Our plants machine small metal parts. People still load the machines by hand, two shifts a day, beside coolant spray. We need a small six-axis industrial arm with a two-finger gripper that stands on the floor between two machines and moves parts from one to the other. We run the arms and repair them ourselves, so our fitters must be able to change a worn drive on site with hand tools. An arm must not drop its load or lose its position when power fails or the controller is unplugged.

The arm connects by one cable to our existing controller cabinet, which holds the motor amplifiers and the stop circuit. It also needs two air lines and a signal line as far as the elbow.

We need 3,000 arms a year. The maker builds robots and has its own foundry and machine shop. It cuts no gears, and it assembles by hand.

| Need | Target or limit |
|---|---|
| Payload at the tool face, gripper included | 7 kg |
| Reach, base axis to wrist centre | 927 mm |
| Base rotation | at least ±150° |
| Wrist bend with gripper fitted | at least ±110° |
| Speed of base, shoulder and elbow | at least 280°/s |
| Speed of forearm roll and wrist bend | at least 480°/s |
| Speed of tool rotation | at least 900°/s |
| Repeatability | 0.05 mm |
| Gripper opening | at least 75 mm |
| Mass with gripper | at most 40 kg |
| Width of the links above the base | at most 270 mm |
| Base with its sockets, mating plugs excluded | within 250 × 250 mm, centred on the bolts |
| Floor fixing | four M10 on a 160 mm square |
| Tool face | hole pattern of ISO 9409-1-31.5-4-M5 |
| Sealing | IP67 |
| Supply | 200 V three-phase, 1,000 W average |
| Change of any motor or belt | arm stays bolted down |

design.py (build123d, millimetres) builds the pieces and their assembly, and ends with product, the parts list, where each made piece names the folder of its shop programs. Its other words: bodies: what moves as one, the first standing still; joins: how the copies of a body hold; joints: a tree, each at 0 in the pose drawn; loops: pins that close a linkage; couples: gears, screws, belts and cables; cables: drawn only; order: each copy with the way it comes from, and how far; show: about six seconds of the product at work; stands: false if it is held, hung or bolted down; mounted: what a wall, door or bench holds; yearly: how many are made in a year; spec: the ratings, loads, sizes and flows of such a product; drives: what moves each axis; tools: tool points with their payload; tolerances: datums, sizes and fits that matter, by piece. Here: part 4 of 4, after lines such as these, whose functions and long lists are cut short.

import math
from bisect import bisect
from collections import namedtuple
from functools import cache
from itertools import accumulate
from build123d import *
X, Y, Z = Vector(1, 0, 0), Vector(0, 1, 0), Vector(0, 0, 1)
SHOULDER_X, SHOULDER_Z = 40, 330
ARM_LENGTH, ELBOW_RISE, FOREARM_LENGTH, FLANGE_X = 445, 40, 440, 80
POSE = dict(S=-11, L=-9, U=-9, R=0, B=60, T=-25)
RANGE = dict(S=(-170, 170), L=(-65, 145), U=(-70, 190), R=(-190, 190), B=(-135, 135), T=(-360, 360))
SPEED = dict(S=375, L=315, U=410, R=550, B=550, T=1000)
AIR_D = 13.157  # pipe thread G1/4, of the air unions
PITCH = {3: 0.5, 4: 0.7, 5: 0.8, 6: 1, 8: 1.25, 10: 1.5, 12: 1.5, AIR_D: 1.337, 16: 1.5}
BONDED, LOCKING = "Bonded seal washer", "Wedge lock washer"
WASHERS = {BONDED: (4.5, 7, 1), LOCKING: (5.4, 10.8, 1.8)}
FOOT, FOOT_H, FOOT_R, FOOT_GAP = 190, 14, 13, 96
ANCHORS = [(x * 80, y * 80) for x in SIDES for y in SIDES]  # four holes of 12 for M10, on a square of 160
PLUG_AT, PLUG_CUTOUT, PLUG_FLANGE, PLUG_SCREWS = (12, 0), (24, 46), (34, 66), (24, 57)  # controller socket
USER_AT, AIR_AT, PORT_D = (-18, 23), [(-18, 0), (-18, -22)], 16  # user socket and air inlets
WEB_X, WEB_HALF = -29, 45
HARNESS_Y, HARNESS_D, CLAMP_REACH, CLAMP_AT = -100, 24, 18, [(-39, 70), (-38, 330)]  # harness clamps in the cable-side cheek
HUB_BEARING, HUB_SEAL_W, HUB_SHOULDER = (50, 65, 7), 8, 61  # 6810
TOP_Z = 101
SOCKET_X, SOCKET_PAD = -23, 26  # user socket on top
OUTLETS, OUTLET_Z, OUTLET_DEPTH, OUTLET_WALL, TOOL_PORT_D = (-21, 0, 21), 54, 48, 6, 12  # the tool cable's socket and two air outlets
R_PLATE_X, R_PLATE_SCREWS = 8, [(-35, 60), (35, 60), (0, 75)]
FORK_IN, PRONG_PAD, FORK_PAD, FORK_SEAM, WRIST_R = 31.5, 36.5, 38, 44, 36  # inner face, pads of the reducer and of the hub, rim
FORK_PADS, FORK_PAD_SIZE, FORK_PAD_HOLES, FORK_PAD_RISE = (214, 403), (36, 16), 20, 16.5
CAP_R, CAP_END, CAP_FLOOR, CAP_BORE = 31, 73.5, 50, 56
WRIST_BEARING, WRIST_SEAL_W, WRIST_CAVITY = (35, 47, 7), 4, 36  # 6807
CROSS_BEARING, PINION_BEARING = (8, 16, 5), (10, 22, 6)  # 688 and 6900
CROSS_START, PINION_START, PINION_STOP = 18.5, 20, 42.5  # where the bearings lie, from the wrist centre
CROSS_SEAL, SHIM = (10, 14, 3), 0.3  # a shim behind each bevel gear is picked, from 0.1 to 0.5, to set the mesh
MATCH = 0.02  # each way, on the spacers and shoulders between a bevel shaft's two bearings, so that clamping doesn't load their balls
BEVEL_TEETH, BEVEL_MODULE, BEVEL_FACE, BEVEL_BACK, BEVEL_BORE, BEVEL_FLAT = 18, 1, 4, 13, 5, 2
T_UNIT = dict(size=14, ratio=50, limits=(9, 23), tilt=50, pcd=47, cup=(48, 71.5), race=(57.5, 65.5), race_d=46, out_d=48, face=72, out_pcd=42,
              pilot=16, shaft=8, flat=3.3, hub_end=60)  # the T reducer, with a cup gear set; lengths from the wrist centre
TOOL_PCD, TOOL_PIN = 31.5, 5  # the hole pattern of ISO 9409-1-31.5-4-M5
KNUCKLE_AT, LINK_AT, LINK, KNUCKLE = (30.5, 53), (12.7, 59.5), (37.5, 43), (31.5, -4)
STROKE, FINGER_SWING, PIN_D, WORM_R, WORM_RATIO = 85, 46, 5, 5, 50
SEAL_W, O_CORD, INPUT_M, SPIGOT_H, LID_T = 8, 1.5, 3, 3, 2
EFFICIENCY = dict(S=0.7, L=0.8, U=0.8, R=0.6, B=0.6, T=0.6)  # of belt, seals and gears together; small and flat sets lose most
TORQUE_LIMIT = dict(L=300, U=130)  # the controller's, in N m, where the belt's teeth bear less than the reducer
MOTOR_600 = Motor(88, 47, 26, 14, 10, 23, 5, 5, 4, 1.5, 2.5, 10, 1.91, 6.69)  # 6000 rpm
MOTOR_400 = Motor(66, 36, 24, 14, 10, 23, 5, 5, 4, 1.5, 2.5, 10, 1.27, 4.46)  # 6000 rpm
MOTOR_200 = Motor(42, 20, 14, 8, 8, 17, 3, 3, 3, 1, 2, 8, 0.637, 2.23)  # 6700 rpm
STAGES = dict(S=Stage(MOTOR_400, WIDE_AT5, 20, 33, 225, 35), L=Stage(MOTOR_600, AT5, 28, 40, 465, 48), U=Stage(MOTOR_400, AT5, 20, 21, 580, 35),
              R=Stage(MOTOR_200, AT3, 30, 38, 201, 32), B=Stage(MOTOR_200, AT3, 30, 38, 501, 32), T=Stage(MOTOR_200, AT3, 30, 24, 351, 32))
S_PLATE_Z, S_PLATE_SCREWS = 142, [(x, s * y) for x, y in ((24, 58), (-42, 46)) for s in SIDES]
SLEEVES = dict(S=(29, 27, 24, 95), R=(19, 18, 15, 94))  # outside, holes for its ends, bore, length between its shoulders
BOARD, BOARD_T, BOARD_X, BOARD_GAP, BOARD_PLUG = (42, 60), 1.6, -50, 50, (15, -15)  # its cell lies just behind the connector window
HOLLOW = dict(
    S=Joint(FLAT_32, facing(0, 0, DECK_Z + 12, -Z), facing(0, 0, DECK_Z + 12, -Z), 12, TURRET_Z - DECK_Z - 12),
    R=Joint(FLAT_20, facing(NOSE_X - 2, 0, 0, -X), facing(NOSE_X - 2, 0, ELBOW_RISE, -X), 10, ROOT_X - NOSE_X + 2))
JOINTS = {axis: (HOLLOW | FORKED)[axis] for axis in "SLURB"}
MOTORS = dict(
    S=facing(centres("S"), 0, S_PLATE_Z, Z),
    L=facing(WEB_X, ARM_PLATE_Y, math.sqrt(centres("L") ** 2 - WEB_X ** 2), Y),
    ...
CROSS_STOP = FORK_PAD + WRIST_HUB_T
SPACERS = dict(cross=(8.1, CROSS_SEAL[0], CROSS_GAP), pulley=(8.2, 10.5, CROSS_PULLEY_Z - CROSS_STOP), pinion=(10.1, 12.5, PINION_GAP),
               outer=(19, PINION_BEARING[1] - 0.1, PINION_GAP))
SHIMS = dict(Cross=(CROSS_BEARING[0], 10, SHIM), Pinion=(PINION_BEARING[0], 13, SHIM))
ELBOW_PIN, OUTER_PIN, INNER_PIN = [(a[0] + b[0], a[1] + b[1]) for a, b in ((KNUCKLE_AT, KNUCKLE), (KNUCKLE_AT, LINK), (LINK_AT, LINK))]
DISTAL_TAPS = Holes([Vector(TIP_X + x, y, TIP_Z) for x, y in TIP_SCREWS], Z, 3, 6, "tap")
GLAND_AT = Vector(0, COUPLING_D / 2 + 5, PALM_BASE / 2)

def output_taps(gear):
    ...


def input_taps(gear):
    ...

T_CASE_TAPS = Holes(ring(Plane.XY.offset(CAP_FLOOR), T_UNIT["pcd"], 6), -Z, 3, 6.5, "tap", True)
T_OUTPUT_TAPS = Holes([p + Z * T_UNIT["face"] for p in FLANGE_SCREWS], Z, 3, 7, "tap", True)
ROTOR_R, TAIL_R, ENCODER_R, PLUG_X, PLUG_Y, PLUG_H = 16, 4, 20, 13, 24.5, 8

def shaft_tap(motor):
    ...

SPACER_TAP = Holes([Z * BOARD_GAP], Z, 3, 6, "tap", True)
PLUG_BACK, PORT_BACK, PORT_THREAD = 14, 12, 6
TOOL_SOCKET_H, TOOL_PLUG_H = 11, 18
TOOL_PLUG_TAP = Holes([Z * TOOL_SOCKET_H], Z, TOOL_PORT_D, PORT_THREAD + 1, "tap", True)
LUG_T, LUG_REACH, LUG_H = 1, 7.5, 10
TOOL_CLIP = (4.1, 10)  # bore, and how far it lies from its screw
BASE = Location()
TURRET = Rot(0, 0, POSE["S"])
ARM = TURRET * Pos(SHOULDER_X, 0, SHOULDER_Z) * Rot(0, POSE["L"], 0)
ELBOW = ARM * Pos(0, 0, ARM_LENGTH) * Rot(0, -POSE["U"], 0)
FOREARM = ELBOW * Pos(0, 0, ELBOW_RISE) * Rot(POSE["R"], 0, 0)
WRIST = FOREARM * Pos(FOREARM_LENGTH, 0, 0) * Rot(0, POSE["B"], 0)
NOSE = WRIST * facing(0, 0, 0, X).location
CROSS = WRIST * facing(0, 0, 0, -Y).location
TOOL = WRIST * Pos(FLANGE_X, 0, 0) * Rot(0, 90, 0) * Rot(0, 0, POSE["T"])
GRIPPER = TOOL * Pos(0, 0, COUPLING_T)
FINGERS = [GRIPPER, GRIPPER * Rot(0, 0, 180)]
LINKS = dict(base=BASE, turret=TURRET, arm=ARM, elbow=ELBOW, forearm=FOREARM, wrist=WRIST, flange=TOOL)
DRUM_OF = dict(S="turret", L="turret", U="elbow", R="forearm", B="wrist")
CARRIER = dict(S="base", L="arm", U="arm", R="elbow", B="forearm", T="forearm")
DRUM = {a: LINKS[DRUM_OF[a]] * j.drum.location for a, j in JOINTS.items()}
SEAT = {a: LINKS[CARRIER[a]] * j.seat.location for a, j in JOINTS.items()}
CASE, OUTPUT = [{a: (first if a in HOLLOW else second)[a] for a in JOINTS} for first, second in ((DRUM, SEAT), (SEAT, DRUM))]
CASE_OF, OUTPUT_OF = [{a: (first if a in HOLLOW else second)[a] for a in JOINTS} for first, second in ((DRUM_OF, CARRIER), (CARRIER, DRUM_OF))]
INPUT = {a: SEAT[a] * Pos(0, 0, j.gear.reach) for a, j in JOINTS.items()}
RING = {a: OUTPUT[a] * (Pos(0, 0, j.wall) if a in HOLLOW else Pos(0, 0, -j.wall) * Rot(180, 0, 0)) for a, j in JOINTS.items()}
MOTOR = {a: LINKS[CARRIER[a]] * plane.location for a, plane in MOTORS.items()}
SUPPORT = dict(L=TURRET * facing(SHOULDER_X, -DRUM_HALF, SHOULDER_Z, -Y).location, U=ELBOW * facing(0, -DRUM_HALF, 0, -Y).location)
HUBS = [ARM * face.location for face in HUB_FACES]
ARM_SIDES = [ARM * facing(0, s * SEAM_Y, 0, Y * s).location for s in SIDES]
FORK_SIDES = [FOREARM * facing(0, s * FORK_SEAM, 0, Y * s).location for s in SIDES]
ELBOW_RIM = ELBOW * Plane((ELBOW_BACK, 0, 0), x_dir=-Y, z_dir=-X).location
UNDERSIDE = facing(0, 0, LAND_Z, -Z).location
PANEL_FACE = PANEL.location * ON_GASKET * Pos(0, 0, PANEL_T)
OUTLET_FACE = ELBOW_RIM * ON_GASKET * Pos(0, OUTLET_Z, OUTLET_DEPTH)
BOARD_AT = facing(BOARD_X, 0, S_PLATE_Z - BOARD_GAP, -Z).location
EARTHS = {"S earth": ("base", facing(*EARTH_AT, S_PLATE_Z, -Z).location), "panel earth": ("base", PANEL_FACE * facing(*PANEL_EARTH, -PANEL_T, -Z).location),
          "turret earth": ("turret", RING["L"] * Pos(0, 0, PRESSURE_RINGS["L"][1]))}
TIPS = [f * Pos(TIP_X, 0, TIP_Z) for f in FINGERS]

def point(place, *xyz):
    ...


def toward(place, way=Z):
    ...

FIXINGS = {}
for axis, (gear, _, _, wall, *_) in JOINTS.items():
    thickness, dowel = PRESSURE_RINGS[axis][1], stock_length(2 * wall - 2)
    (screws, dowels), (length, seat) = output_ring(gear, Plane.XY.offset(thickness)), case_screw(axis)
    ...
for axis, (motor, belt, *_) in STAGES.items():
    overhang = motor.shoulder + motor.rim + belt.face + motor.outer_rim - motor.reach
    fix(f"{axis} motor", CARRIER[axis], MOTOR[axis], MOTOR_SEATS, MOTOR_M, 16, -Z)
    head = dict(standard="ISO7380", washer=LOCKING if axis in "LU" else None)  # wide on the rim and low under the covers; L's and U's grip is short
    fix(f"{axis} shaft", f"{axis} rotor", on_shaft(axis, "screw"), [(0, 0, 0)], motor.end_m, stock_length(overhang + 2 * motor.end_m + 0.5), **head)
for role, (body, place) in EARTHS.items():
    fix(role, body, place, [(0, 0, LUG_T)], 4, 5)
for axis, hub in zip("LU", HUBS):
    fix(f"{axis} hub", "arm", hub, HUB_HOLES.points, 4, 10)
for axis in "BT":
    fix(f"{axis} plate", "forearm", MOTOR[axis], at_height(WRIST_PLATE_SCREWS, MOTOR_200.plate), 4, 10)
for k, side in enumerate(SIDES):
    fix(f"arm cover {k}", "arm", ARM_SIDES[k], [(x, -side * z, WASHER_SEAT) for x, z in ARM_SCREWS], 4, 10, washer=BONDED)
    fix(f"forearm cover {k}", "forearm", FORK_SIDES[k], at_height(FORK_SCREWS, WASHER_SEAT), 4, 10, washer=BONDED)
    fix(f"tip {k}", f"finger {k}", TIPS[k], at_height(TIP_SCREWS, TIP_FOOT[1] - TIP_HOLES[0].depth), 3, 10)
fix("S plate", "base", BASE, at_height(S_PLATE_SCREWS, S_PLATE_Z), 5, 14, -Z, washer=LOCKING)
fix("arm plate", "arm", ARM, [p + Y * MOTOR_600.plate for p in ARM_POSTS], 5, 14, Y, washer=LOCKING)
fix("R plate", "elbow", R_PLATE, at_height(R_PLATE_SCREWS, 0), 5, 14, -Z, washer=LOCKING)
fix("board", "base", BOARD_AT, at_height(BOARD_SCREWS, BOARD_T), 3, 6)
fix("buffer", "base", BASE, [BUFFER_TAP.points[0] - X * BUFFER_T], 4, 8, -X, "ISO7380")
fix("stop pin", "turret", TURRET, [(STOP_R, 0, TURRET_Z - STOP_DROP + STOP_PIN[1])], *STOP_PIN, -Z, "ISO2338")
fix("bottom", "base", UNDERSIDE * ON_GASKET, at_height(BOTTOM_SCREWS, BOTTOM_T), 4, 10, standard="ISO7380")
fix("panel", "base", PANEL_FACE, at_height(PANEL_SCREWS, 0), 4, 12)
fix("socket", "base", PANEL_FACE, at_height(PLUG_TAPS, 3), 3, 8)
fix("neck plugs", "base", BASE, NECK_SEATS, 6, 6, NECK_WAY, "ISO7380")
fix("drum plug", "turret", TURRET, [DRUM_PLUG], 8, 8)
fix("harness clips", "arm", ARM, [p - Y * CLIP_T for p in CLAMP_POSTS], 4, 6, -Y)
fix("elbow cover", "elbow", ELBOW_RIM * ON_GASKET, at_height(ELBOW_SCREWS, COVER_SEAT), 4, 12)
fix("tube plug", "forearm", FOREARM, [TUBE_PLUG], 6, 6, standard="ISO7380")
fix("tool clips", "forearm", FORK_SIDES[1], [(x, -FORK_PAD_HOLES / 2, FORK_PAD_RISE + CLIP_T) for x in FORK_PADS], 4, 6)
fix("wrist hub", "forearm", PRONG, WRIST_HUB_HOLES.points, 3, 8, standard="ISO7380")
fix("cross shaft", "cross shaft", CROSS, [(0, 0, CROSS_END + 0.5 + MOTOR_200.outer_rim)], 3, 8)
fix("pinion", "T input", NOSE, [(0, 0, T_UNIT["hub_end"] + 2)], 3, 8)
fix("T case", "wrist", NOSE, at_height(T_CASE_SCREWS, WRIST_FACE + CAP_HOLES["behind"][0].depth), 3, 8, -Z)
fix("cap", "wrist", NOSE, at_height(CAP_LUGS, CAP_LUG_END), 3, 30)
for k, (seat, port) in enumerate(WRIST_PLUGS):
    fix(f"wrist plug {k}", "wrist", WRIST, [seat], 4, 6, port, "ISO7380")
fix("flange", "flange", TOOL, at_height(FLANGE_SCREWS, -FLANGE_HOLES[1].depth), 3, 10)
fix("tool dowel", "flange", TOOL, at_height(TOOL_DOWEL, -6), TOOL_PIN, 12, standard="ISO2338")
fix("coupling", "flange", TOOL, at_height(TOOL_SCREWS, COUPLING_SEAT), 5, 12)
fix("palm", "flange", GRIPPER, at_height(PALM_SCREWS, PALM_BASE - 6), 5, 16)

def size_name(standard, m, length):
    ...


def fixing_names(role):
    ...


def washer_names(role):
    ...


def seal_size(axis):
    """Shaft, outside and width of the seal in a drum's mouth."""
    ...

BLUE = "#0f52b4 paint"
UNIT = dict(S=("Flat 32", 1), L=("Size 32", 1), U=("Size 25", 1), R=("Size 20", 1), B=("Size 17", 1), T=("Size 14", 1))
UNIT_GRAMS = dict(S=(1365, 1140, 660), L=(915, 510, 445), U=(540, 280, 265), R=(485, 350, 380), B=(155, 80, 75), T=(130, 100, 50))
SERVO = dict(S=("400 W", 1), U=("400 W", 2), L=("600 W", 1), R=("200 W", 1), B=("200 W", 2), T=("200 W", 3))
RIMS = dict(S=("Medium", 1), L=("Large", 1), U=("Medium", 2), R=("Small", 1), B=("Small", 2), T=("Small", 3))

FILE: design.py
PINIONS = RIMS | dict(S=("Wide", 1), U=("Medium", 1))
REDUCER_PARTS, MOTOR_PARTS = ("case", "output", "wave generator"), ("stator", "rotor", "brake", "encoder")
GRIPPER_PARTS = {"palm": (1, 400), "palm pad": (1, 4), "motor": (1, 65), "worm": (1, 35), "knuckle": (2, 25), "outer finger": (2, 35), "inner link": (2, 25),
                 "distal link": (2, 15),
                 "knuckle pin": (2, 5), "finger pin": (4, 4), "link pin": (2, 6), "stub pin": (4, 2)}  # count, grams


def named(table, axis, *parts):
    return [f"{table[axis][0]} {part}-{table[axis][1]}" for part in parts]


def numbered(piece, count):
    return [f"{piece}-{k + 1}" for k in range(count)]


def nut_strips(axis):
    return [f"Nut strip-{2 * list(STAGES).index(axis) + k}" for k in (1, 2)]


def made(material, finish, *names):
    return {n: dict(folder=n.lower().replace(" ", "_"), material=material, finish=finish) for n in names}


def bought(name, material, finish, grams=None, threads=()):
    return dict(bought=name, material=material, finish=finish, **({"grams": grams} if grams else {}), **({"threads": list(threads)} if threads else {}))


def shaft_seal(shaft, outside, width):
    return bought(f"radial shaft seal {shaft} x {outside} x {width}", "rubber NBR", "black rubber", math.ceil((outside ** 2 - shaft ** 2) * width / 1000))


def tapped(holes):
    return [{"male": False, "d": holes.d, "pitch": PITCH[holes.d], "from": p, "to": p - holes.way * holes.depth} for p in holes.points]


def male(d, length):
    return [{"male": True, "d": d, "pitch": PITCH[d], "from": [0, 0, 0], "to": [0, 0, -length]}]


def pieces():
    steel, rubber = "alloy steel 42CrMo4", "rubber NBR"
    table = {
        **made("aluminium A356", BLUE, "Pedestal", "Turret", "Lower arm", "Elbow housing", "Forearm", "Wrist body", "Wrist cap"),  # heat-treated to T6
        **made("aluminium A380", BLUE, "Cable cover", "Belt cover", "Elbow cover", "Forearm cover"),
        **made(rubber, "black rubber", "Elbow gasket", "Bottom gasket", "Panel gasket", "Finger pad", "Stop buffer"),
        **made("foam", "black rubber", "Arm gasket", "Forearm gasket"),  # closed-cell chloroprene
        **made("mild steel S235", "zinc steel", "Bottom plate", "S motor plate", "Nut strip", "S guide", "R guide",
               *[f"{size} inner rim" for size in ("Large", "Medium", "Small")]),
        **made("structural steel S355", "zinc steel", *[f"{size} outer rim" for size in ("Large", "Medium", "Small")], *[f"{a} pressure ring" for a in JOINTS]),
        **made("aluminium 5052-H32", BLUE, "Connector plate"),
        **made("aluminium 5052-H32", "aluminium", "Arm motor plate", "R motor plate", "Wrist motor plate"),  # they lead the motors' heat into the castings
        **made("aluminium 6061-T6", "aluminium", *[f"{size} motor pulley" for size in ("Large", "Wide", "Medium", "Small")],
               *[f"{a} pulley" for a in STAGES], "Fingertip"),
        **made("aluminium 6061-T6", "black anodised", "Coupling"),
        **made("steel C45", "blackened steel", "Support hub", "Wrist hub", "Cross shaft", "Pinion shaft", "Pinion spacer", "Outer spacer"),
        **made("mild steel S235", "zinc steel", "Pulley spacer"),
        **made("steel C45", "steel", "Cross spacer"),
        **made("steel C45", "brass", "Tool flange"),
        **made("acetal (POM)", "white plastic", "S sleeve", "R sleeve"),
        **made("FR4", "green", "Backup board"),
        "Board spacer": bought(f"hexagon spacer M3 x {BOARD_GAP}, male and female", "brass C360", "brass", 11,
                               [*male(3, MOTOR_400.plate), *tapped(SPACER_TAP)]),
        "Bevel gear": bought(f"mitre gear module {BEVEL_MODULE}, {BEVEL_TEETH} teeth, case-hardened to 58 HRC and lapped in pairs, ground D-bore {BEVEL_BORE}",
                             "case-hardening steel 16MnCr5", "steel"),
        **{f"{where} shim": bought(f"shim ring {bore} x {outside} x {SHIM}", "spring steel", "steel") for where, (bore, outside, _) in SHIMS.items()},
        "Key": bought("parallel key DIN 6885 2 x 2 x 6", "steel C45", "steel"),
        "Controller socket": bought("bulkhead socket IP67 with flange gasket and cable clamp, 72 power and signal poles and earth, 250 V, 20 A peak", "zinc",
                                    "dark grey paint", 120),
        "User socket": bought("round panel socket M16, 12 poles, 60 V 3 A, with O-ring and cap", "PA6-GF30", "black plastic", 18, male(PORT_D, PORT_THREAD)),
        "Air union": bought("bulkhead union Rc 1/4 to 4 mm tube, with O-ring and plug", "brass C360", "nickel", 22, male(AIR_D, PORT_THREAD)),
        "Tool socket": bought("round panel socket M12, 5 poles, 60 V 4 A, with O-ring", "brass C360", "nickel", 14,
                              [*male(TOOL_PORT_D, PORT_THREAD), *tapped(TOOL_PLUG_TAP)]),
        "Tool plug": bought("round plug M12, 5 poles, IP67, on the gripper's cable", "PA6-GF30", "black plastic", 8, male(TOOL_PORT_D, PORT_THREAD)),
        "Earth lug": bought("toothed ring terminal M4, bent 90 degrees, for 1.5 mm2 wire", "copper", "tin", 1),
        "Harness clip": bought(f"P-clip {HARNESS_D} mm", "PA6", "white plastic"),
        "Tool cable clip": bought("P-clip 4 mm", "PA6", "black plastic"),
        BONDED: bought("bonded seal washer M4, {} x {} x {}, stainless with an NBR lip".format(*WASHERS[BONDED]), "stainless steel 304", "steel"),
        LOCKING: bought("wedge lock washer pair M5, wide, {} x {} x {}".format(*WASHERS[LOCKING]), "spring steel", "zinc steel"),
        "Anchor washer": dict(bought="ISO7089 M10"),
        "Anchor bolt": bought("anchor bolt M10, down to the floor", steel, "blackened steel"),
        "Hub seal": shaft_seal(*HUB_BEARING[:2], HUB_SEAL_W),
        "Wrist seal": shaft_seal(*WRIST_BEARING[:2], WRIST_SEAL_W),
        "Cross seal": shaft_seal(*CROSS_SEAL),
        "Size 14 seal": shaft_seal(T_UNIT["out_d"], CAP_BORE, WRIST_SEAL_W)}
    for part, (hub, wrist) in dict(inner=(20, 11), outer=(32, 18)).items():
        table[f"Hub bearing {part}"] = bought("ball bearing 6810-2RS 50 x 65 x 7", "bearing steel 100Cr6", "steel", hub)
        table[f"Wrist bearing {part}"] = bought("ball bearing 6807-2RS 35 x 47 x 7", "bearing steel 100Cr6", "steel", wrist)
        table.update({f"{where} bearing {part}": dict(bought=f"BEARING {number}") for where, number in (("Cross", 688), ("Pinion", 6900))})
    for axis, (unit, _) in UNIT.items():
        gear = JOINTS[axis].gear if axis in JOINTS else None
        size, ratio, tilt = (gear.size, gear.ratio, getattr(gear, "tilt", 0)) if gear else (T_UNIT["size"], T_UNIT["ratio"], T_UNIT["tilt"])
        name = f"sealed strain wave reducer size {size}, {'flat hollow' if axis in HOLLOW else 'cup'} type, {ratio}:1, with crossed-roller bearing"
        name += f" for {tilt} N m of tilt" if tilt else ""
        threads = ((), tapped(output_taps(gear)), tapped(input_taps(gear))) if gear else (tapped(T_CASE_TAPS), tapped(T_OUTPUT_TAPS), ())
        table.update({f"{unit} {part}": bought(name, steel, finish, g, t)
                      for part, finish, g, t in zip(REDUCER_PARTS, ("blackened steel", "steel", "steel"), UNIT_GRAMS[axis], threads)})
        if gear:
            table[f"{unit} O-ring"] = dict(bought=f"ORING {gear.body - 2.5}x{O_CORD}")
            table[f"{unit} seal"] = shaft_seal(*seal_size(axis))
    for watts, motor, grams in (("600 W", MOTOR_600, (1130, 400, 550, 120)), ("400 W", MOTOR_400, (850, 300, 430, 120)),
                                ("200 W", MOTOR_200, (520, 170, 230, 80))):
        name = f"AC servo motor {watts} 200 V, 60 frame, with 24 V brake and absolute encoder"
        looks = (("aluminium 6063-T6", "black paint"), ("steel C45", "steel"), ("steel C45", "dark grey paint"), ("PBT-GF30", "black plastic"))
        threads = ((), tapped(shaft_tap(motor)), (), ())
        table.update({f"{watts} {part}": bought(name, *look, g, t) for part, look, g, t in zip(MOTOR_PARTS, looks, grams, threads)})
    for axis, (_, belt, _, _, length, _) in STAGES.items():
        table[f"{axis} belt"] = bought(f"toothed belt {belt.width} AT{belt.pitch}-{length}", "TPU", "black rubber")
    for part, (_, grams) in GRIPPER_PARTS.items():
        bright = "pin" in part or part in ("palm pad", "knuckle", "worm")
        table[f"Gripper {part}"] = bought("two-finger servo gripper 2F-85, 24 V 1 A motor with worm gearbox",
                                          "stainless steel 304" if "pin" in part or part in ("worm", "motor") else "aluminium 6061-T6",
                                          "aluminium" if bright else "black paint", grams, tapped(DISTAL_TAPS) if part == "distal link" else ())
    for _, (standard, m, length), *_ in FIXINGS.values():
        table[size_name(standard, m, length)] = dict(bought=f"{standard} {'' if standard == 'ISO2338' else 'M'}{m}x{length}",
                                                     finish="steel" if standard == "ISO2338" else "blackened steel")
    return table


def bodies():
    table = {
        "base": ["Pedestal-1"],
        "turret": ["Turret-1", "S guide-1", "Hub seal-1", "Hub bearing outer-1", "Earth lug-3"],
        "arm": ["Lower arm-1", "Cable cover-1", "Belt cover-1", "Arm motor plate-1",
                *[c for p in ("Arm gasket", "Support hub", "Hub bearing inner", "Harness clip") for c in numbered(p, 2)]],
        "elbow": ["Elbow housing-1", "Elbow cover-1", "Elbow gasket-1", "R motor plate-1", "R sleeve-1", "Hub seal-2", "Hub bearing outer-2",
                  "User socket-2", "Air union-3", "Air union-4", "Tool socket-1", "Tool plug-1"],
        "forearm": ["Forearm-1", "R guide-1", "Wrist hub-1", "Wrist bearing inner-1", "Cross seal-1",
                    *[c for p in ("Forearm cover", "Forearm gasket", "Wrist motor plate", "Cross bearing outer", "Tool cable clip") for c in numbered(p, 2)]],
        "wrist": ["Wrist body-1", "Wrist cap-1", "Size 14 case-1", "Size 14 seal-1", "Wrist seal-1", "Wrist bearing outer-1", "Outer spacer-1",
                  *numbered("Pinion bearing outer", 2)],
        "flange": ["Tool flange-1", "Size 14 output-1", "Coupling-1", "Gripper palm-1", "Gripper palm pad-1", "Gripper motor-1",
                   *numbered("Gripper knuckle pin", 2), *numbered("Gripper stub pin", 4)],
        "cross shaft": ["Cross shaft-1", "Bevel gear-1", "Cross shim-1", "Cross spacer-1", "Pulley spacer-1", "Key-1", "T pulley-1", "Small outer rim-4",
                        *numbered("Cross bearing inner", 2)],
        "T input": ["Pinion shaft-1", "Bevel gear-2", "Pinion shim-1", "Pinion spacer-1", "Size 14 wave generator-1", *numbered("Pinion bearing inner", 2)],
        "worm": ["Gripper worm-1"]}
    for axis in JOINTS:
        table[DRUM_OF[axis]] += named(UNIT, axis, "seal")
        table[CASE_OF[axis]] += named(UNIT, axis, "case", "O-ring")
        table[OUTPUT_OF[axis]] += [*named(UNIT, axis, "output"), f"{axis} pressure ring-1"]
        table[f"{axis} input"] = [f"{axis} pulley-1", *named(UNIT, axis, "wave generator")]
    for axis in STAGES:
        table[CARRIER[axis]] += [f"{axis} belt-1", *named(SERVO, axis, "stator", "brake", "encoder"), *nut_strips(axis)]
        table[f"{axis} rotor"] = named(SERVO, axis, "rotor") + named(RIMS, axis, "inner rim", "outer rim") + named(PINIONS, axis, "motor pulley")
    for k in range(2):
        table[f"knuckle {k}"] = [f"Gripper knuckle-{k + 1}", f"Gripper outer finger-{k + 1}", f"Gripper finger pin-{2 * k + 1}",
                                 f"Gripper finger pin-{2 * k + 2}"]
        table[f"link {k}"] = [f"Gripper inner link-{k + 1}", f"Gripper link pin-{k + 1}"]
        table[f"finger {k}"] = [f"Gripper distal link-{k + 1}", f"Fingertip-{k + 1}", f"Finger pad-{k + 1}"]
    for role, fixing in FIXINGS.items():
        table[fixing.body] += fixing_names(role) + washer_names(role)
    return table


def hinge(name, on, moves, place, way=Z, **more):
    return dict(name=name, type="hinge", on=on, moves=moves, at=place.position, axis=toward(place, way), **more)


def joints():
    frames = dict(S=(TURRET, Z), L=(ARM, Y), U=(ELBOW, -Y), R=(FOREARM, X), B=(WRIST, Y), T=(TOOL, Z))
    chain = list(LINKS)
    table = [hinge(a, chain[k], chain[k + 1], *frames[a], range=[end - POSE[a] for end in RANGE[a]]) for k, a in enumerate(frames)]
    table += [hinge(f"{a} input", CARRIER[a], f"{a} input", SEAT[a]) for a in JOINTS]
    table += [hinge(f"{a} rotor", CARRIER[a], f"{a} rotor", MOTOR[a]) for a in STAGES]
    table += [hinge("T input", "wrist", "T input", NOSE), hinge("cross shaft", "wrist", "cross shaft", CROSS), hinge("worm", "flange", "worm", GRIPPER)]
    for k, finger in enumerate(FINGERS):
        pin = lambda at: finger * Pos(at[0], 0, at[1])
        table += [hinge(("grip", "second knuckle")[k], "flange", f"knuckle {k}", pin(KNUCKLE_AT), -Y, **({} if k else {"range": [0, FINGER_SWING]})),
                  hinge(f"link {k}", "flange", f"link {k}", pin(LINK_AT), -Y), hinge(f"finger {k}", f"knuckle {k}", f"finger {k}", pin(OUTER_PIN), -Y)]
    return table


def reduction(axis):
    """A reducer that is driven out through its circular spline turns once more than one that is driven out through its cup."""
    return T_UNIT["ratio"] if axis == "T" else JOINTS[axis].gear.ratio + (axis in HOLLOW)


def couples():
    sense = dict(S=-1, L=1, U=1, R=-1, B=-1, T=-1)  # how each input turns as its joint does
    table = [dict(follows=f"{a} input", drive=a, ratio=sense[a] * reduction(a), unit=True,
                  between=named(UNIT, a, "wave generator", "case" if a in HOLLOW else "output")) for a in STAGES]
    table += [dict(follows="cross shaft", drive="T input", ratio=-1, between=numbered("Bevel gear", 2))]
    table += [dict(follows=f"{a} rotor", drive="cross shaft" if a == "T" else f"{a} input", between=[*named(PINIONS, a, "motor pulley"), f"{a} pulley-1"],
                   belt=f"{a} belt-1") for a in STAGES]
    return table + [dict(follows="worm", drive="grip", ratio=WORM_RATIO, between=["Gripper worm-1", "Gripper knuckle-1"], unit=True),
                    dict(follows="second knuckle", drive="worm", ratio=1 / WORM_RATIO, between=["Gripper knuckle-2", "Gripper worm-1"], unit=True)]


def drives():
    """What each motor gives through belt and reducer, or what these bear if that is less."""
    table = []
    for axis, (motor, _, pinion, wheel, _, _) in STAGES.items():
        mean, most = T_UNIT["limits"] if axis == "T" else JOINTS[axis].gear.limits
        gain = EFFICIENCY[axis] * reduction(axis) * wheel / pinion
        table.append(dict(joint=axis, by=named(SERVO, axis, "stator", "rotor"), speed=SPEED[axis], brake=True,
                          rated=min(int(motor.rated * gain), mean), peak=min(int(motor.peak * gain), TORQUE_LIMIT.get(axis, most))))
    table[-1]["with"] = "B"  # B carries the cross shaft round, and the T motor has to follow; the couples leave that out
    # The gripper has no brake: its worm locks itself, and keeps the grip without power.
    return table + [dict(joint="grip", by=["Gripper motor-1", "Gripper worm-1"], rated=12, peak=24, speed=80, brake=False)]


def joins():
    castings = dict(base="Pedestal-1", turret="Turret-1", elbow="Elbow housing-1", forearm="Forearm-1", wrist="Wrist body-1")
    table = [[*named(UNIT, a, "seal"), castings[DRUM_OF[a]], "press"] for a in JOINTS]
    table += [[a, b, "press"] for a, b in (
        ("Size 14 seal-1", "Wrist cap-1"), ("Wrist seal-1", "Wrist body-1"), ("Cross seal-1", "Wrist hub-1"),
        ("Hub seal-1", "Turret-1"), ("Hub seal-2", "Elbow housing-1"), ("Hub bearing outer-1", "Turret-1"), ("Hub bearing outer-2", "Elbow housing-1"),
        ("Wrist bearing outer-1", "Wrist body-1"), ("Cross bearing outer-1", "Wrist hub-1"), ("Cross bearing outer-2", "Wrist hub-1"),
        ("Pinion bearing outer-1", "Wrist body-1"), ("Pinion bearing outer-2", "Wrist body-1"),
        ("Bevel gear-1", "Cross shaft-1"), ("Bevel gear-2", "Pinion shaft-1"),  # the flats carry the torque, and the mesh's thrust seats the gears
        (*fixing_names("tool dowel"), "Coupling-1"), (*fixing_names("stop pin"), "Turret-1"))]
    table += [[dowel, castings[OUTPUT_OF[a]], "press"] for a in JOINTS if f"{a} dowel" in FIXINGS for dowel in fixing_names(f"{a} dowel")]
    table += [[f"{a} sleeve-1", f"{a} motor plate-1", "snap"] for a in SLEEVES]
    return table + [[f"Finger pad-{k}", f"Fingertip-{k}", "glue"] for k in (1, 2)]


def tolerances():
    """The lengths that have to match between the inner and the outer rings of each bevel shaft's bearings."""
    table = {}
    for which in ("cross", "pinion", "outer"):
        bore, outside, length = SPACERS[which]
        middle = (bore + outside) / 4
        table[f"{which.capitalize()} spacer"] = dict(datums=[[middle, 0, 0]], features=[dict(at=[middle, 0, length], place=MATCH)])
    shoulders = [[CROSS_BEARING[1] / 2 - 0.5, 0, z] for z in (CROSS_START + CROSS_BEARING[2], CROSS_STOP - CROSS_BEARING[2])]
    return table | {"Wrist hub": dict(features=[dict(at=p, place=MATCH) for p in shoulders])}


def put(names, place=None, way=Z, travel=60):
    names = [names] if isinstance(names, str) else names
    return {"put": names, "from": toward(place, way), "travel": travel} if place else {"put": names}


def drive_in(*roles, reach=12):
    return [{"put": names, "from": FIXINGS[r].way, "travel": FIXINGS[r].size[2] + reach} for r in roles for names in (washer_names(r), fixing_names(r)) if names]


def group(name, steps, last):
    """Builds a group aside; last is the step that brings it in."""
    return [dict(group=name, steps=steps), {**last, "put": [f"@{name}"]}]


def bearing(where, k=1):
    return [f"{where} bearing inner-{k}", f"{where} bearing outer-{k}"]


def fit_reducer(axis):
    """Into its drum or through its cheek, with its O-ring and screws."""
    steps = [put(named(UNIT, axis, *REDUCER_PARTS)), put(named(UNIT, axis, "O-ring"), CASE[axis], -Z)]
    return group(f"{axis} reducer", steps, put([], CASE[axis], travel=90)) + drive_in(f"{axis} case")


def fit_seal(axis):
    return [put(named(UNIT, axis, "seal"), DRUM[axis], travel=45)]


def fill_drum(axis):
    """A hollow reducer's drum takes it with guide and seal; the others' take only seal and dowel."""
    if axis in HOLLOW:
        return [put(f"{axis} guide-1", DRUM[axis]), *fit_reducer(axis), *fit_seal(axis)]
    return fit_dowel(axis) + fit_seal(axis)


def fit_dowel(axis):
    return drive_in(f"{axis} dowel") if f"{axis} dowel" in FIXINGS else []


def close_joint(axis, reach):
    """From behind the wall: the pressure ring and the output's screws."""
    return [put(f"{axis} pressure ring-1", RING[axis], travel=reach), *drive_in(f"{axis} output", reach=reach)]


def fit_pulley(axis):
    return [put(f"{axis} pulley-1", INPUT[axis], travel=40), *drive_in(f"{axis} pulley")]


def fit_motor(axis):
    return [put(named(SERVO, axis, *MOTOR_PARTS), MOTOR[axis], -Z), put(nut_strips(axis), MOTOR[axis], travel=25), *drive_in(f"{axis} motor"),
            put(named(RIMS, axis, "inner rim"), MOTOR[axis], travel=25), put(named(PINIONS, axis, "motor pulley"), MOTOR[axis], travel=25)]


def fit_belt(axis):
    return [put(f"{axis} belt-1", MOTOR[axis], travel=25), put(named(RIMS, axis, "outer rim"), MOTOR[axis], travel=20), *drive_in(f"{axis} shaft")]


def hollow_drive(axis):
    """On the bench, where the belt is seen to lie on both pulleys; the driven one rides on the sleeve until it is screwed to the reducer."""
    return [put(f"{axis} motor plate-1"), put(f"{axis} sleeve-1", MOTOR[axis]), *fit_motor(axis), put(f"{axis} pulley-1", MOTOR[axis], travel=110), *fit_belt(axis)]


def fit_support(axis, k):
    return [put(bearing("Hub", k), SUPPORT[axis], travel=30), put(f"Hub seal-{k}", SUPPORT[axis], travel=20)]


def fit_earth(role, travel=25):
    return [put(f"Earth lug-{list(EARTHS).index(role) + 1}", EARTHS[role][1], travel=travel), *drive_in(role, reach=travel)]


def order():
    steps = [put("Pedestal-1"), put("Stop buffer-1", BASE, -X, 25), *drive_in("buffer"), *fit_dowel("S")]
    steps += group("turret", [put("Turret-1"), *drive_in("stop pin"), *fill_drum("S"), *fill_drum("L"), *fit_support("L", 1), *drive_in("drum plug")],
                   put([], BASE)) + close_joint("S", 200)
    steps += group("S drive", [*hollow_drive("S"), put(numbered("Board spacer", 4), BOARD_AT), put("Backup board-1", BOARD_AT), *drive_in("board"),
                               *fit_earth("S earth")], put([], BASE, -Z, 260)) + drive_in("S plate") + drive_in("S pulley", reach=25)
    steps += [put("Lower arm-1", ARM, Z, 140), *fit_reducer("L"), *close_joint("L", 140), *fit_earth("turret earth", 140)]
    steps += [put("Support hub-1", HUBS[0]), *drive_in("L hub"), *fit_pulley("L")]
    steps += group("elbow", [put("Elbow housing-1"), *fill_drum("U"), *fit_support("U", 2), *fit_dowel("R"), put("User socket-2", ELBOW)], put([], ARM, Z, 130))
    steps += [*fit_reducer("U"), *close_joint("U", 150), put("Support hub-2", HUBS[1]), *drive_in("U hub"), *fit_pulley("U")]
    steps += group("arm drives", [put("Arm motor plate-1"), *fit_motor("L"), *fit_motor("U")],
                   put([], ARM, Y, 190)) + drive_in("arm plate") + fit_belt("L") + fit_belt("U")
    steps += group("forearm", [put("Forearm-1"), *fill_drum("R"), *drive_in("tube plug")], put([], FOREARM, X)) + close_joint("R", 130)
    steps += group("R drive", hollow_drive("R"), put([], ELBOW, -X, 180)) + drive_in("R plate", "R pulley")
    pinion = [put("Pinion shaft-1"), put("Bevel gear-2", NOSE, -Z), put("Pinion shim-1", NOSE), put(bearing("Pinion"), NOSE),
              put(["Pinion spacer-1", "Outer spacer-1"], NOSE), put(bearing("Pinion", 2), NOSE)]
    cap = [put("Wrist cap-1"), put(named(UNIT, "T", *REDUCER_PARTS), NOSE), *drive_in("T case"), put("Size 14 seal-1", NOSE)]
    wrist = [put("Wrist body-1"), *group("pinion", pinion, put([], NOSE)), *group("cap", cap, put([], NOSE)),
             *drive_in("cap", "pinion", "wrist plug 0", "wrist plug 1"), put("Tool flange-1", NOSE), *drive_in("flange"), *fill_drum("B"),
             put(bearing("Wrist"), CROSS), put("Wrist seal-1", CROSS)]
    steps += group("wrist", wrist, put([], FOREARM, X, 110)) + fit_reducer("B") + close_joint("B", 60) + fit_pulley("B")
    # The hub takes its bearings by their outer rings before the shaft slides in.
    geared = [put("Cross shaft-1"), put("Bevel gear-1", CROSS, -Z), put("Cross shim-1", CROSS)]
    cross = [put("Wrist hub-1"), put(bearing("Cross"), CROSS, -Z), put("Cross seal-1", CROSS), put("Cross spacer-1", CROSS), put(bearing("Cross", 2), CROSS),
             *group("geared shaft", geared, put([], CROSS, -Z)), put("Pulley spacer-1", CROSS), put("Key-1", CROSS, X)]
    steps += group("cross shaft", cross, put([], CROSS)) + drive_in("wrist hub") + [put("T pulley-1", CROSS)]
    for k, axis in enumerate("BT"):
        steps += group(f"{axis} drive", [put(f"Wrist motor plate-{k + 1}"), *fit_motor(axis)],
                       put([], MOTOR[axis], travel=100)) + drive_in(f"{axis} plate") + fit_belt(axis)
    steps += [put("Small outer rim-4", CROSS), *drive_in("cross shaft"), put(numbered("Harness clip", 2), ARM, -Y), *drive_in("harness clips")]
    panel = [put("Connector plate-1"), put("Controller socket-1", PANEL_FACE), *drive_in("socket"),
             put(["User socket-1", *numbered("Air union", 2)], PANEL_FACE), *fit_earth("panel earth")]
    steps += [put("Panel gasket-1", PANEL_FACE), *group("panel", panel, put([], PANEL_FACE)), *drive_in("panel", "neck plugs")]
    steps += [put("Bottom gasket-1", UNDERSIDE), put("Bottom plate-1", UNDERSIDE), *drive_in("bottom")]
    steps += [put("Elbow gasket-1", ELBOW_RIM), put("Elbow cover-1", ELBOW_RIM), *drive_in("elbow cover"),
              put(["Air union-3", "Air union-4", "Tool socket-1"], ELBOW_RIM), put("Tool plug-1", ELBOW_RIM)]
    for k, cover in enumerate(("Cable cover-1", "Belt cover-1")):
        steps += [put(f"Arm gasket-{k + 1}", ARM_SIDES[k]), put(cover, ARM_SIDES[k]), *drive_in(f"arm cover {k}")]
        steps += [put(f"Forearm gasket-{k + 1}", FORK_SIDES[k]), put(f"Forearm cover-{k + 1}", FORK_SIDES[k]), *drive_in(f"forearm cover {k}")]
    steps += [put(numbered("Tool cable clip", 2), FORK_SIDES[1]), *drive_in("tool clips")]
    steps += group("coupling", [put("Coupling-1"), put(fixing_names("tool dowel"), TOOL, -Z, 20)], put([], TOOL)) + drive_in("coupling")
    steps += [put([c for part, (count, _) in GRIPPER_PARTS.items() for c in numbered(f"Gripper {part}", count)], TOOL), *drive_in("palm")]
    for k, tip in enumerate(TIPS):
        steps += [put(f"Fingertip-{k + 1}", tip), *drive_in(f"tip {k}"), put(f"Finger pad-{k + 1}", tip, -X, 20)]
    return steps + [{"put": [f"Anchor {part}-{k + 1}"], "path": [Z * (FOOT_H + 6), Vector(x, y)]} for part in ("washer", "bolt")
                    for k, (x, y) in enumerate(ANCHORS)]


COIL_R, COIL_PITCH = 14, 5  # of the gripper's cable


def way(body, *rows, frame=None):
    """Points of a cable on a body; a row is a point and the direction there."""
    frame = frame or LINKS[body]
    return [(body, point(frame, *row[:3]), toward(frame, Vector(row[3:]).normalized())) for row in rows]


def lane(middle, radius, angle):
    """One cable's place in a bundle, which follows the trunk without twisting."""
    side, last, path = Y.rotate(Axis.X, angle), X, []
    for body, at, ahead in middle:
        side, last = side - (last + ahead) * (side.dot(ahead) / (1 + last.dot(ahead))), ahead
        path.append((body, at + side * radius, ahead))
    return path


def plug(axis, side, lead=2):
    """The last two points of a cable to a motor: side 1 is the plug for motor and brake, -1 the encoder's."""
    motor = STAGES[axis].motor
    return way(CARRIER[axis], *[(PLUG_X, side * PLUG_Y, -motor.stator - motor.brake - PLUG_H - gap, 0, 0, 1) for gap in (lead, 0)], frame=MOTOR[axis])


def coil(body, frame, turns, hand=1):
    """A retractile length of cable round the frame's z; it starts on +x."""
    angles = [k * math.tau / 8 for k in range(round(8 * turns) + 1)]
    rise = COIL_PITCH / math.tau
    rows = [(COIL_R * math.cos(t), hand * COIL_R * math.sin(t), rise * t, -math.sin(t), hand * math.cos(t), rise / COIL_R) for t in angles]
    return way(body, *rows, frame=LINKS[body] * frame.location)


def trunk():
    """The harness's middle line: a loop that lets the connector plate be drawn out, then up through the S reducer, out through the L hub,
    up the cable-side cheek and in through the U hub. Gives it as far as the turret, the cheek and the elbow."""
    y = HARNESS_Y
    path = way("base", (-58, 30, 52, 1, 1.1, -0.2), (-26, 51, 44, 1, -0.1, -0.1), (-1, 26, 48, 0.1, -1, 0.4), (0, 0, 88, 0, 0, 1), (0, 0, S_PLATE_Z, 0, 0, 1),
               (0, 0, 248, 0, 0, 1))
    cheek = way("turret", (12, -3, 296, 0.5, -0.25, 1), (SHOULDER_X, -48, SHOULDER_Z - 6, 0, -1, 0))
    cheek += way("arm", (0, -76, -7, 0, -1, 0), (-3, y - 3, 20, -0.25, 0, 1), (-21, y, 62, 0, 0, 1), (-21, y, 78, 0, 0, 1))
    elbow = way("arm", (-32, y, 170, 0, 0, 1), (-20, y, 322, 0, 0, 1), (-20, y, 338, 0, 0, 1), (-2, y - 3, ARM_LENGTH - 20, 0.15, 0, 1))
    elbow += way("arm", (0, -76, ARM_LENGTH + 7, 0, 1, 0)) + way("elbow", (0, -65, 6, 0, 1, 0), (-6, -41, 31, -0.4, 0.1, 1))
    return path, path + cheek, path + cheek + elbow


def through_r(side, level):
    """From the elbow through the hollow R reducer."""
    y, z = 2.3 * side, 2.3 * level
    loop = way("elbow", (-26, -32, 54 + 4 * level, -1, 0.7, 0.3), (-42, -10, 50 + z, 0, 1, -0.6))
    return loop + way("elbow", *[(x, y, ELBOW_RISE + z, 1, 0, 0) for x in (-22, R_PLATE_X)]) + way("forearm", (116, y, z, 1, 0, 0))

def cables():
    """Each lead is a screened flexing cable with a plug at both ends; the smallest bore, the R sleeve's, passes a wrist motor's plug beside the other
    three leads. The air tubes have no plugs: they are threaded bare, cut to length and pushed into their unions.
    The ties that lace the harness and fix it to the motor plates are left off"""
    to_turret, to_cheek, to_elbow = trunk()
    thick = dict(L=(3.4, 90), U=(3.2, 270))  # the two thick cables lie in the middle
    lanes = iter([(9.2, k * 360 / 11) for k in range(11)] + [(5.3, 0), (5.3, 180)])
    table = []

    def start(at, depth=PLUG_BACK):
        return way("base", (*at, -depth, 0, 0, -1), frame=PANEL_FACE)

    def bundle(along, port=None, place=None):
        """Takes the next free lane, from a port or from the controller socket."""
        radius, angle = place or next(lanes)
        pin = (PLUG_AT[0] + radius * math.cos(math.radians(angle)), PLUG_AT[1] - radius * math.sin(math.radians(angle)))
        return (start(port, PORT_BACK) if port else start(pin)) + lane(along, radius, angle)

    def lug(role):
        body, place = EARTHS[role]
        return way(body, *[(-LUG_REACH, 0, LUG_H + gap, 0, 0, -1) for gap in (2, 0)], frame=place)

    def outlet(x, *heights):
        return way("elbow", *[(x, 0, z, 0, 0, 1) for z in heights], frame=OUTLET_FACE)

    def lay(d, finish, *legs):
        table.append(dict(d=d, finish=finish, through=sum(legs, [])))

    # Motor and brake, then encoder
    for side, finish, sizes in ((1, "orange rubber", dict(S=6, L=6.5, U=6, R=4)), (-1, "green rubber", dict.fromkeys("SLUR", 3))):
        y, off, d = HARNESS_Y, side * PLUG_Y, sizes["R"]
        at = MOTORS["S"].origin.X + PLUG_X
        lay(sizes["S"], finish, start((PLUG_AT[0] + 4 * side, 17)), way("base", (-20, side * 20, 16, 1, side * 0.1, -0.15), (at - 19, off, 11, 1, 0, 0)),
            plug("S", side))
        for axis, (x, aside, drop) in dict(L=(-19, 0, 22), U=(-16, -5, 28)).items():
            z, turn = MOTORS[axis].origin.Z - off, 21 if axis == "L" else 23
            lay(sizes[axis], finish, bundle(to_cheek, place=thick[axis] if side > 0 else None),
                way("arm", (x, y + aside, z - drop, 0, 0, 1), (WEB_X + PLUG_X, y + turn, z, 0, 1, 0)), plug(axis, side))
        to_r = way("elbow", (-44, -36, 44, -1, 0.2, 0), (-86, -14, 14 + 18 * side, -0.1, 1, -0.9), (-72, PLUG_X, MOTORS["R"].origin.Z + off, 1, 0, 0))
        to_b = way("forearm", (180, -20, -side * 16, 1, -0.6, 0), (215, -48, -off, 1, -0.2, 0), (240, -51, -off, 1, 0, 0))
        to_t = way("forearm", (200, 0, side * 37, 1, 0, 0), (258, 6, side * 38, 1, 0.3, 0),
                   (281, 32, side * 37, 1, 1.4, -side * 0.1), (304, 51, side * 28, 1, 0, -side * 0.4))
        lay(d, finish, bundle(to_elbow), to_r, plug("R", side))
        lay(d, finish, bundle(to_elbow), through_r(side, -1), to_b, plug("B", side))
        lay(d, finish, bundle(to_elbow), through_r(side, 1), to_t, plug("T", side))
    # Air, the gripper's line from the controller socket, and the user's line
    for port, x in zip(AIR_AT, OUTLETS[1:]):
        lay(4, "blue plastic", bundle(to_elbow, port), way("elbow", (-30, -36, 62, -1, 0.3, 0.3)), outlet(x, -PORT_BACK - 12, -PORT_BACK))
    lay(4, "black rubber", bundle(to_elbow), way("elbow", (-24, -28, 64, -0.6, 1, 0.2)), outlet(OUTLETS[0], -PORT_BACK - 12, -PORT_BACK))
    lay(3, "grey rubber", bundle(to_elbow, USER_AT), way("elbow", (-15, -26, 56, -0.3, 1, 0.7), (SOCKET_X, 0, TOP_Z - PORT_BACK, 0, 0, 1)))
    # The gripper's cable is plugged into the elbow cover and runs outside, clipped to the forearm. One coil gives the slack for R, the other for B and T.
    eye = FORK_SEAM + FORK_PAD_RISE + TOOL_CLIP[0] / 2 + 2
    lay(4, "black rubber", outlet(OUTLETS[0], TOOL_SOCKET_H + TOOL_PLUG_H),
        coil("elbow", Plane((-150, -OUTLETS[0], OUTLET_Z - COIL_R), x_dir=Z, z_dir=Y), 3.5, -1), way("elbow", (-80, 68, 74, 1, 0.1, -0.1), (40, 68, 66, 1, 0, 0)),
        *[way("forearm", *[(x + v, eye, 0, 1, 0, 0) for v in (-6, 6)]) for x in FORK_PADS],
        coil("forearm", Plane((426, eye + COIL_R, 0), x_dir=-Y, z_dir=-Z), 5.25, -1), way("forearm", (444, 98, -62, 0.3, -0.2, -1)),
        way("flange", *[(*(GLAND_AT + Y * gap), 0, -1, 0) for gap in (12, 0)], frame=GRIPPER))
    # Backup board and earth
    lay(2.5, "red rubber", start((PLUG_AT[0] - 4, 8)), way("base", *[(*BOARD_PLUG, z, 0, 0, -1) for z in (22, BOARD_T)], frame=BOARD_AT))
    earth = "green and yellow rubber"
    lay(3, earth, start((PLUG_AT[0] - 8, 0)), way("base", (-50, -40, 66, 1, -0.6, 0.5)), lug("S earth"))
    lay(3, earth, start((PLUG_AT[0] + 6, -8)), lug("panel earth"))
    lay(3, earth, bundle(to_turret), way("turret", (20, -12, 314, 0.4, 0.1, 1)), lug("turret earth"))
    return table


product = {
    "name": "Six-axis handling robot with two-finger gripper",
    "yearly": 3000,
    "pieces": pieces(),
    "bodies": bodies(),
    "joins": joins(),
    "tolerances": tolerances(),
    "joints": joints(),
    "loops": [dict(between=[f"link {k}", f"finger {k}"], at=point(f, INNER_PIN[0], 0, INNER_PIN[1]), axis=toward(f, Y)) for k, f in enumerate(FINGERS)],
    "couples": couples(),
    "drives": drives(),
    "tools": [dict(on="Tool flange-1", at=TOOL.position, payload_kg=7)],
    # Rails. The first three, the gripper's and the earth come from the controller's cabinet through the controller socket; the fuses are there, and its two-channel stop circuit cuts the first two.
    #   200 V three-phase from six amplifiers, one screened orange cable to each motor: L 4.5 A (13 A at its torque limit) on 0.75 mm2,
    #     S and U 2.5 A (6 A) on 0.5 mm2, R, B and T 1.5 A (3 A) on 0.25 mm2.
    #   24 V, 0.3 A for each brake, from the controller's brake outputs: a pair in the same orange cable.
    #   5 V, 0.1 A for each absolute encoder, with its serial line and backup pair: one screened green cable to each.
    #   3.4 V backup, 0.12 mA, from the backup board's 3.6 V primary lithium cell, by the red lead to the encoders' backup pairs. Nothing else feeds
    #     that line, so the encoders report a weak cell. A diode keeps the cell from being charged, and a resistor holds a short to 36 mA.
    #   24 V, 1 A and RS-485 for the gripper: the black cables, from the controller socket to the tool socket and on. The grey one joins the user sockets on base and elbow.
    #   Protective earth, 1.5 mm2: green and yellow wires to the lugs on the connector plate, the S motor plate and the turret. The other links are
    #     earthed through their motors' frames and the orange cables; the long covers stand on bare metal.
    #   The controller socket takes 6 x 5 motor and brake cores, 6 x 4 encoder cores and 4 for the gripper; earths and screens go to its earth contact.
    #   Air, 6 bar: two blue tubes from the pedestal to the elbow cover.
    "cables": cables(),
    "order": order(),
    "show": [{"move": {"S": -50, "L": 50, "U": 5, "B": -15}, "seconds": 1.2}, {"move": {"grip": 30}, "seconds": 0.5},
             {"move": {"S": 20, "L": 0, "U": 25, "R": 70, "B": -70, "T": 120}, "seconds": 1.3},
             {"move": {"S": 125, "L": 45, "U": 0, "R": 0, "B": -15, "T": 180}, "seconds": 1.3}, {"move": {"grip": 0}, "seconds": 0.5},
             {"move": {"S": 0, "L": 0, "U": 0, "B": 0, "T": 0}, "seconds": 1.4}],
    "stands": False,
    "mounted": ["Pedestal-1", *numbered("Anchor bolt", 4)],
    "spec": {"grams": 34900,  # 34 kg, and 0.9 kg of gripper
             "ip": 67, "volts": 200, "watts": 1000, "mates": [["Tool flange-1", f"PCD {TOOL_PCD}"], ["Pedestal-1", "holes 160"]]},
}
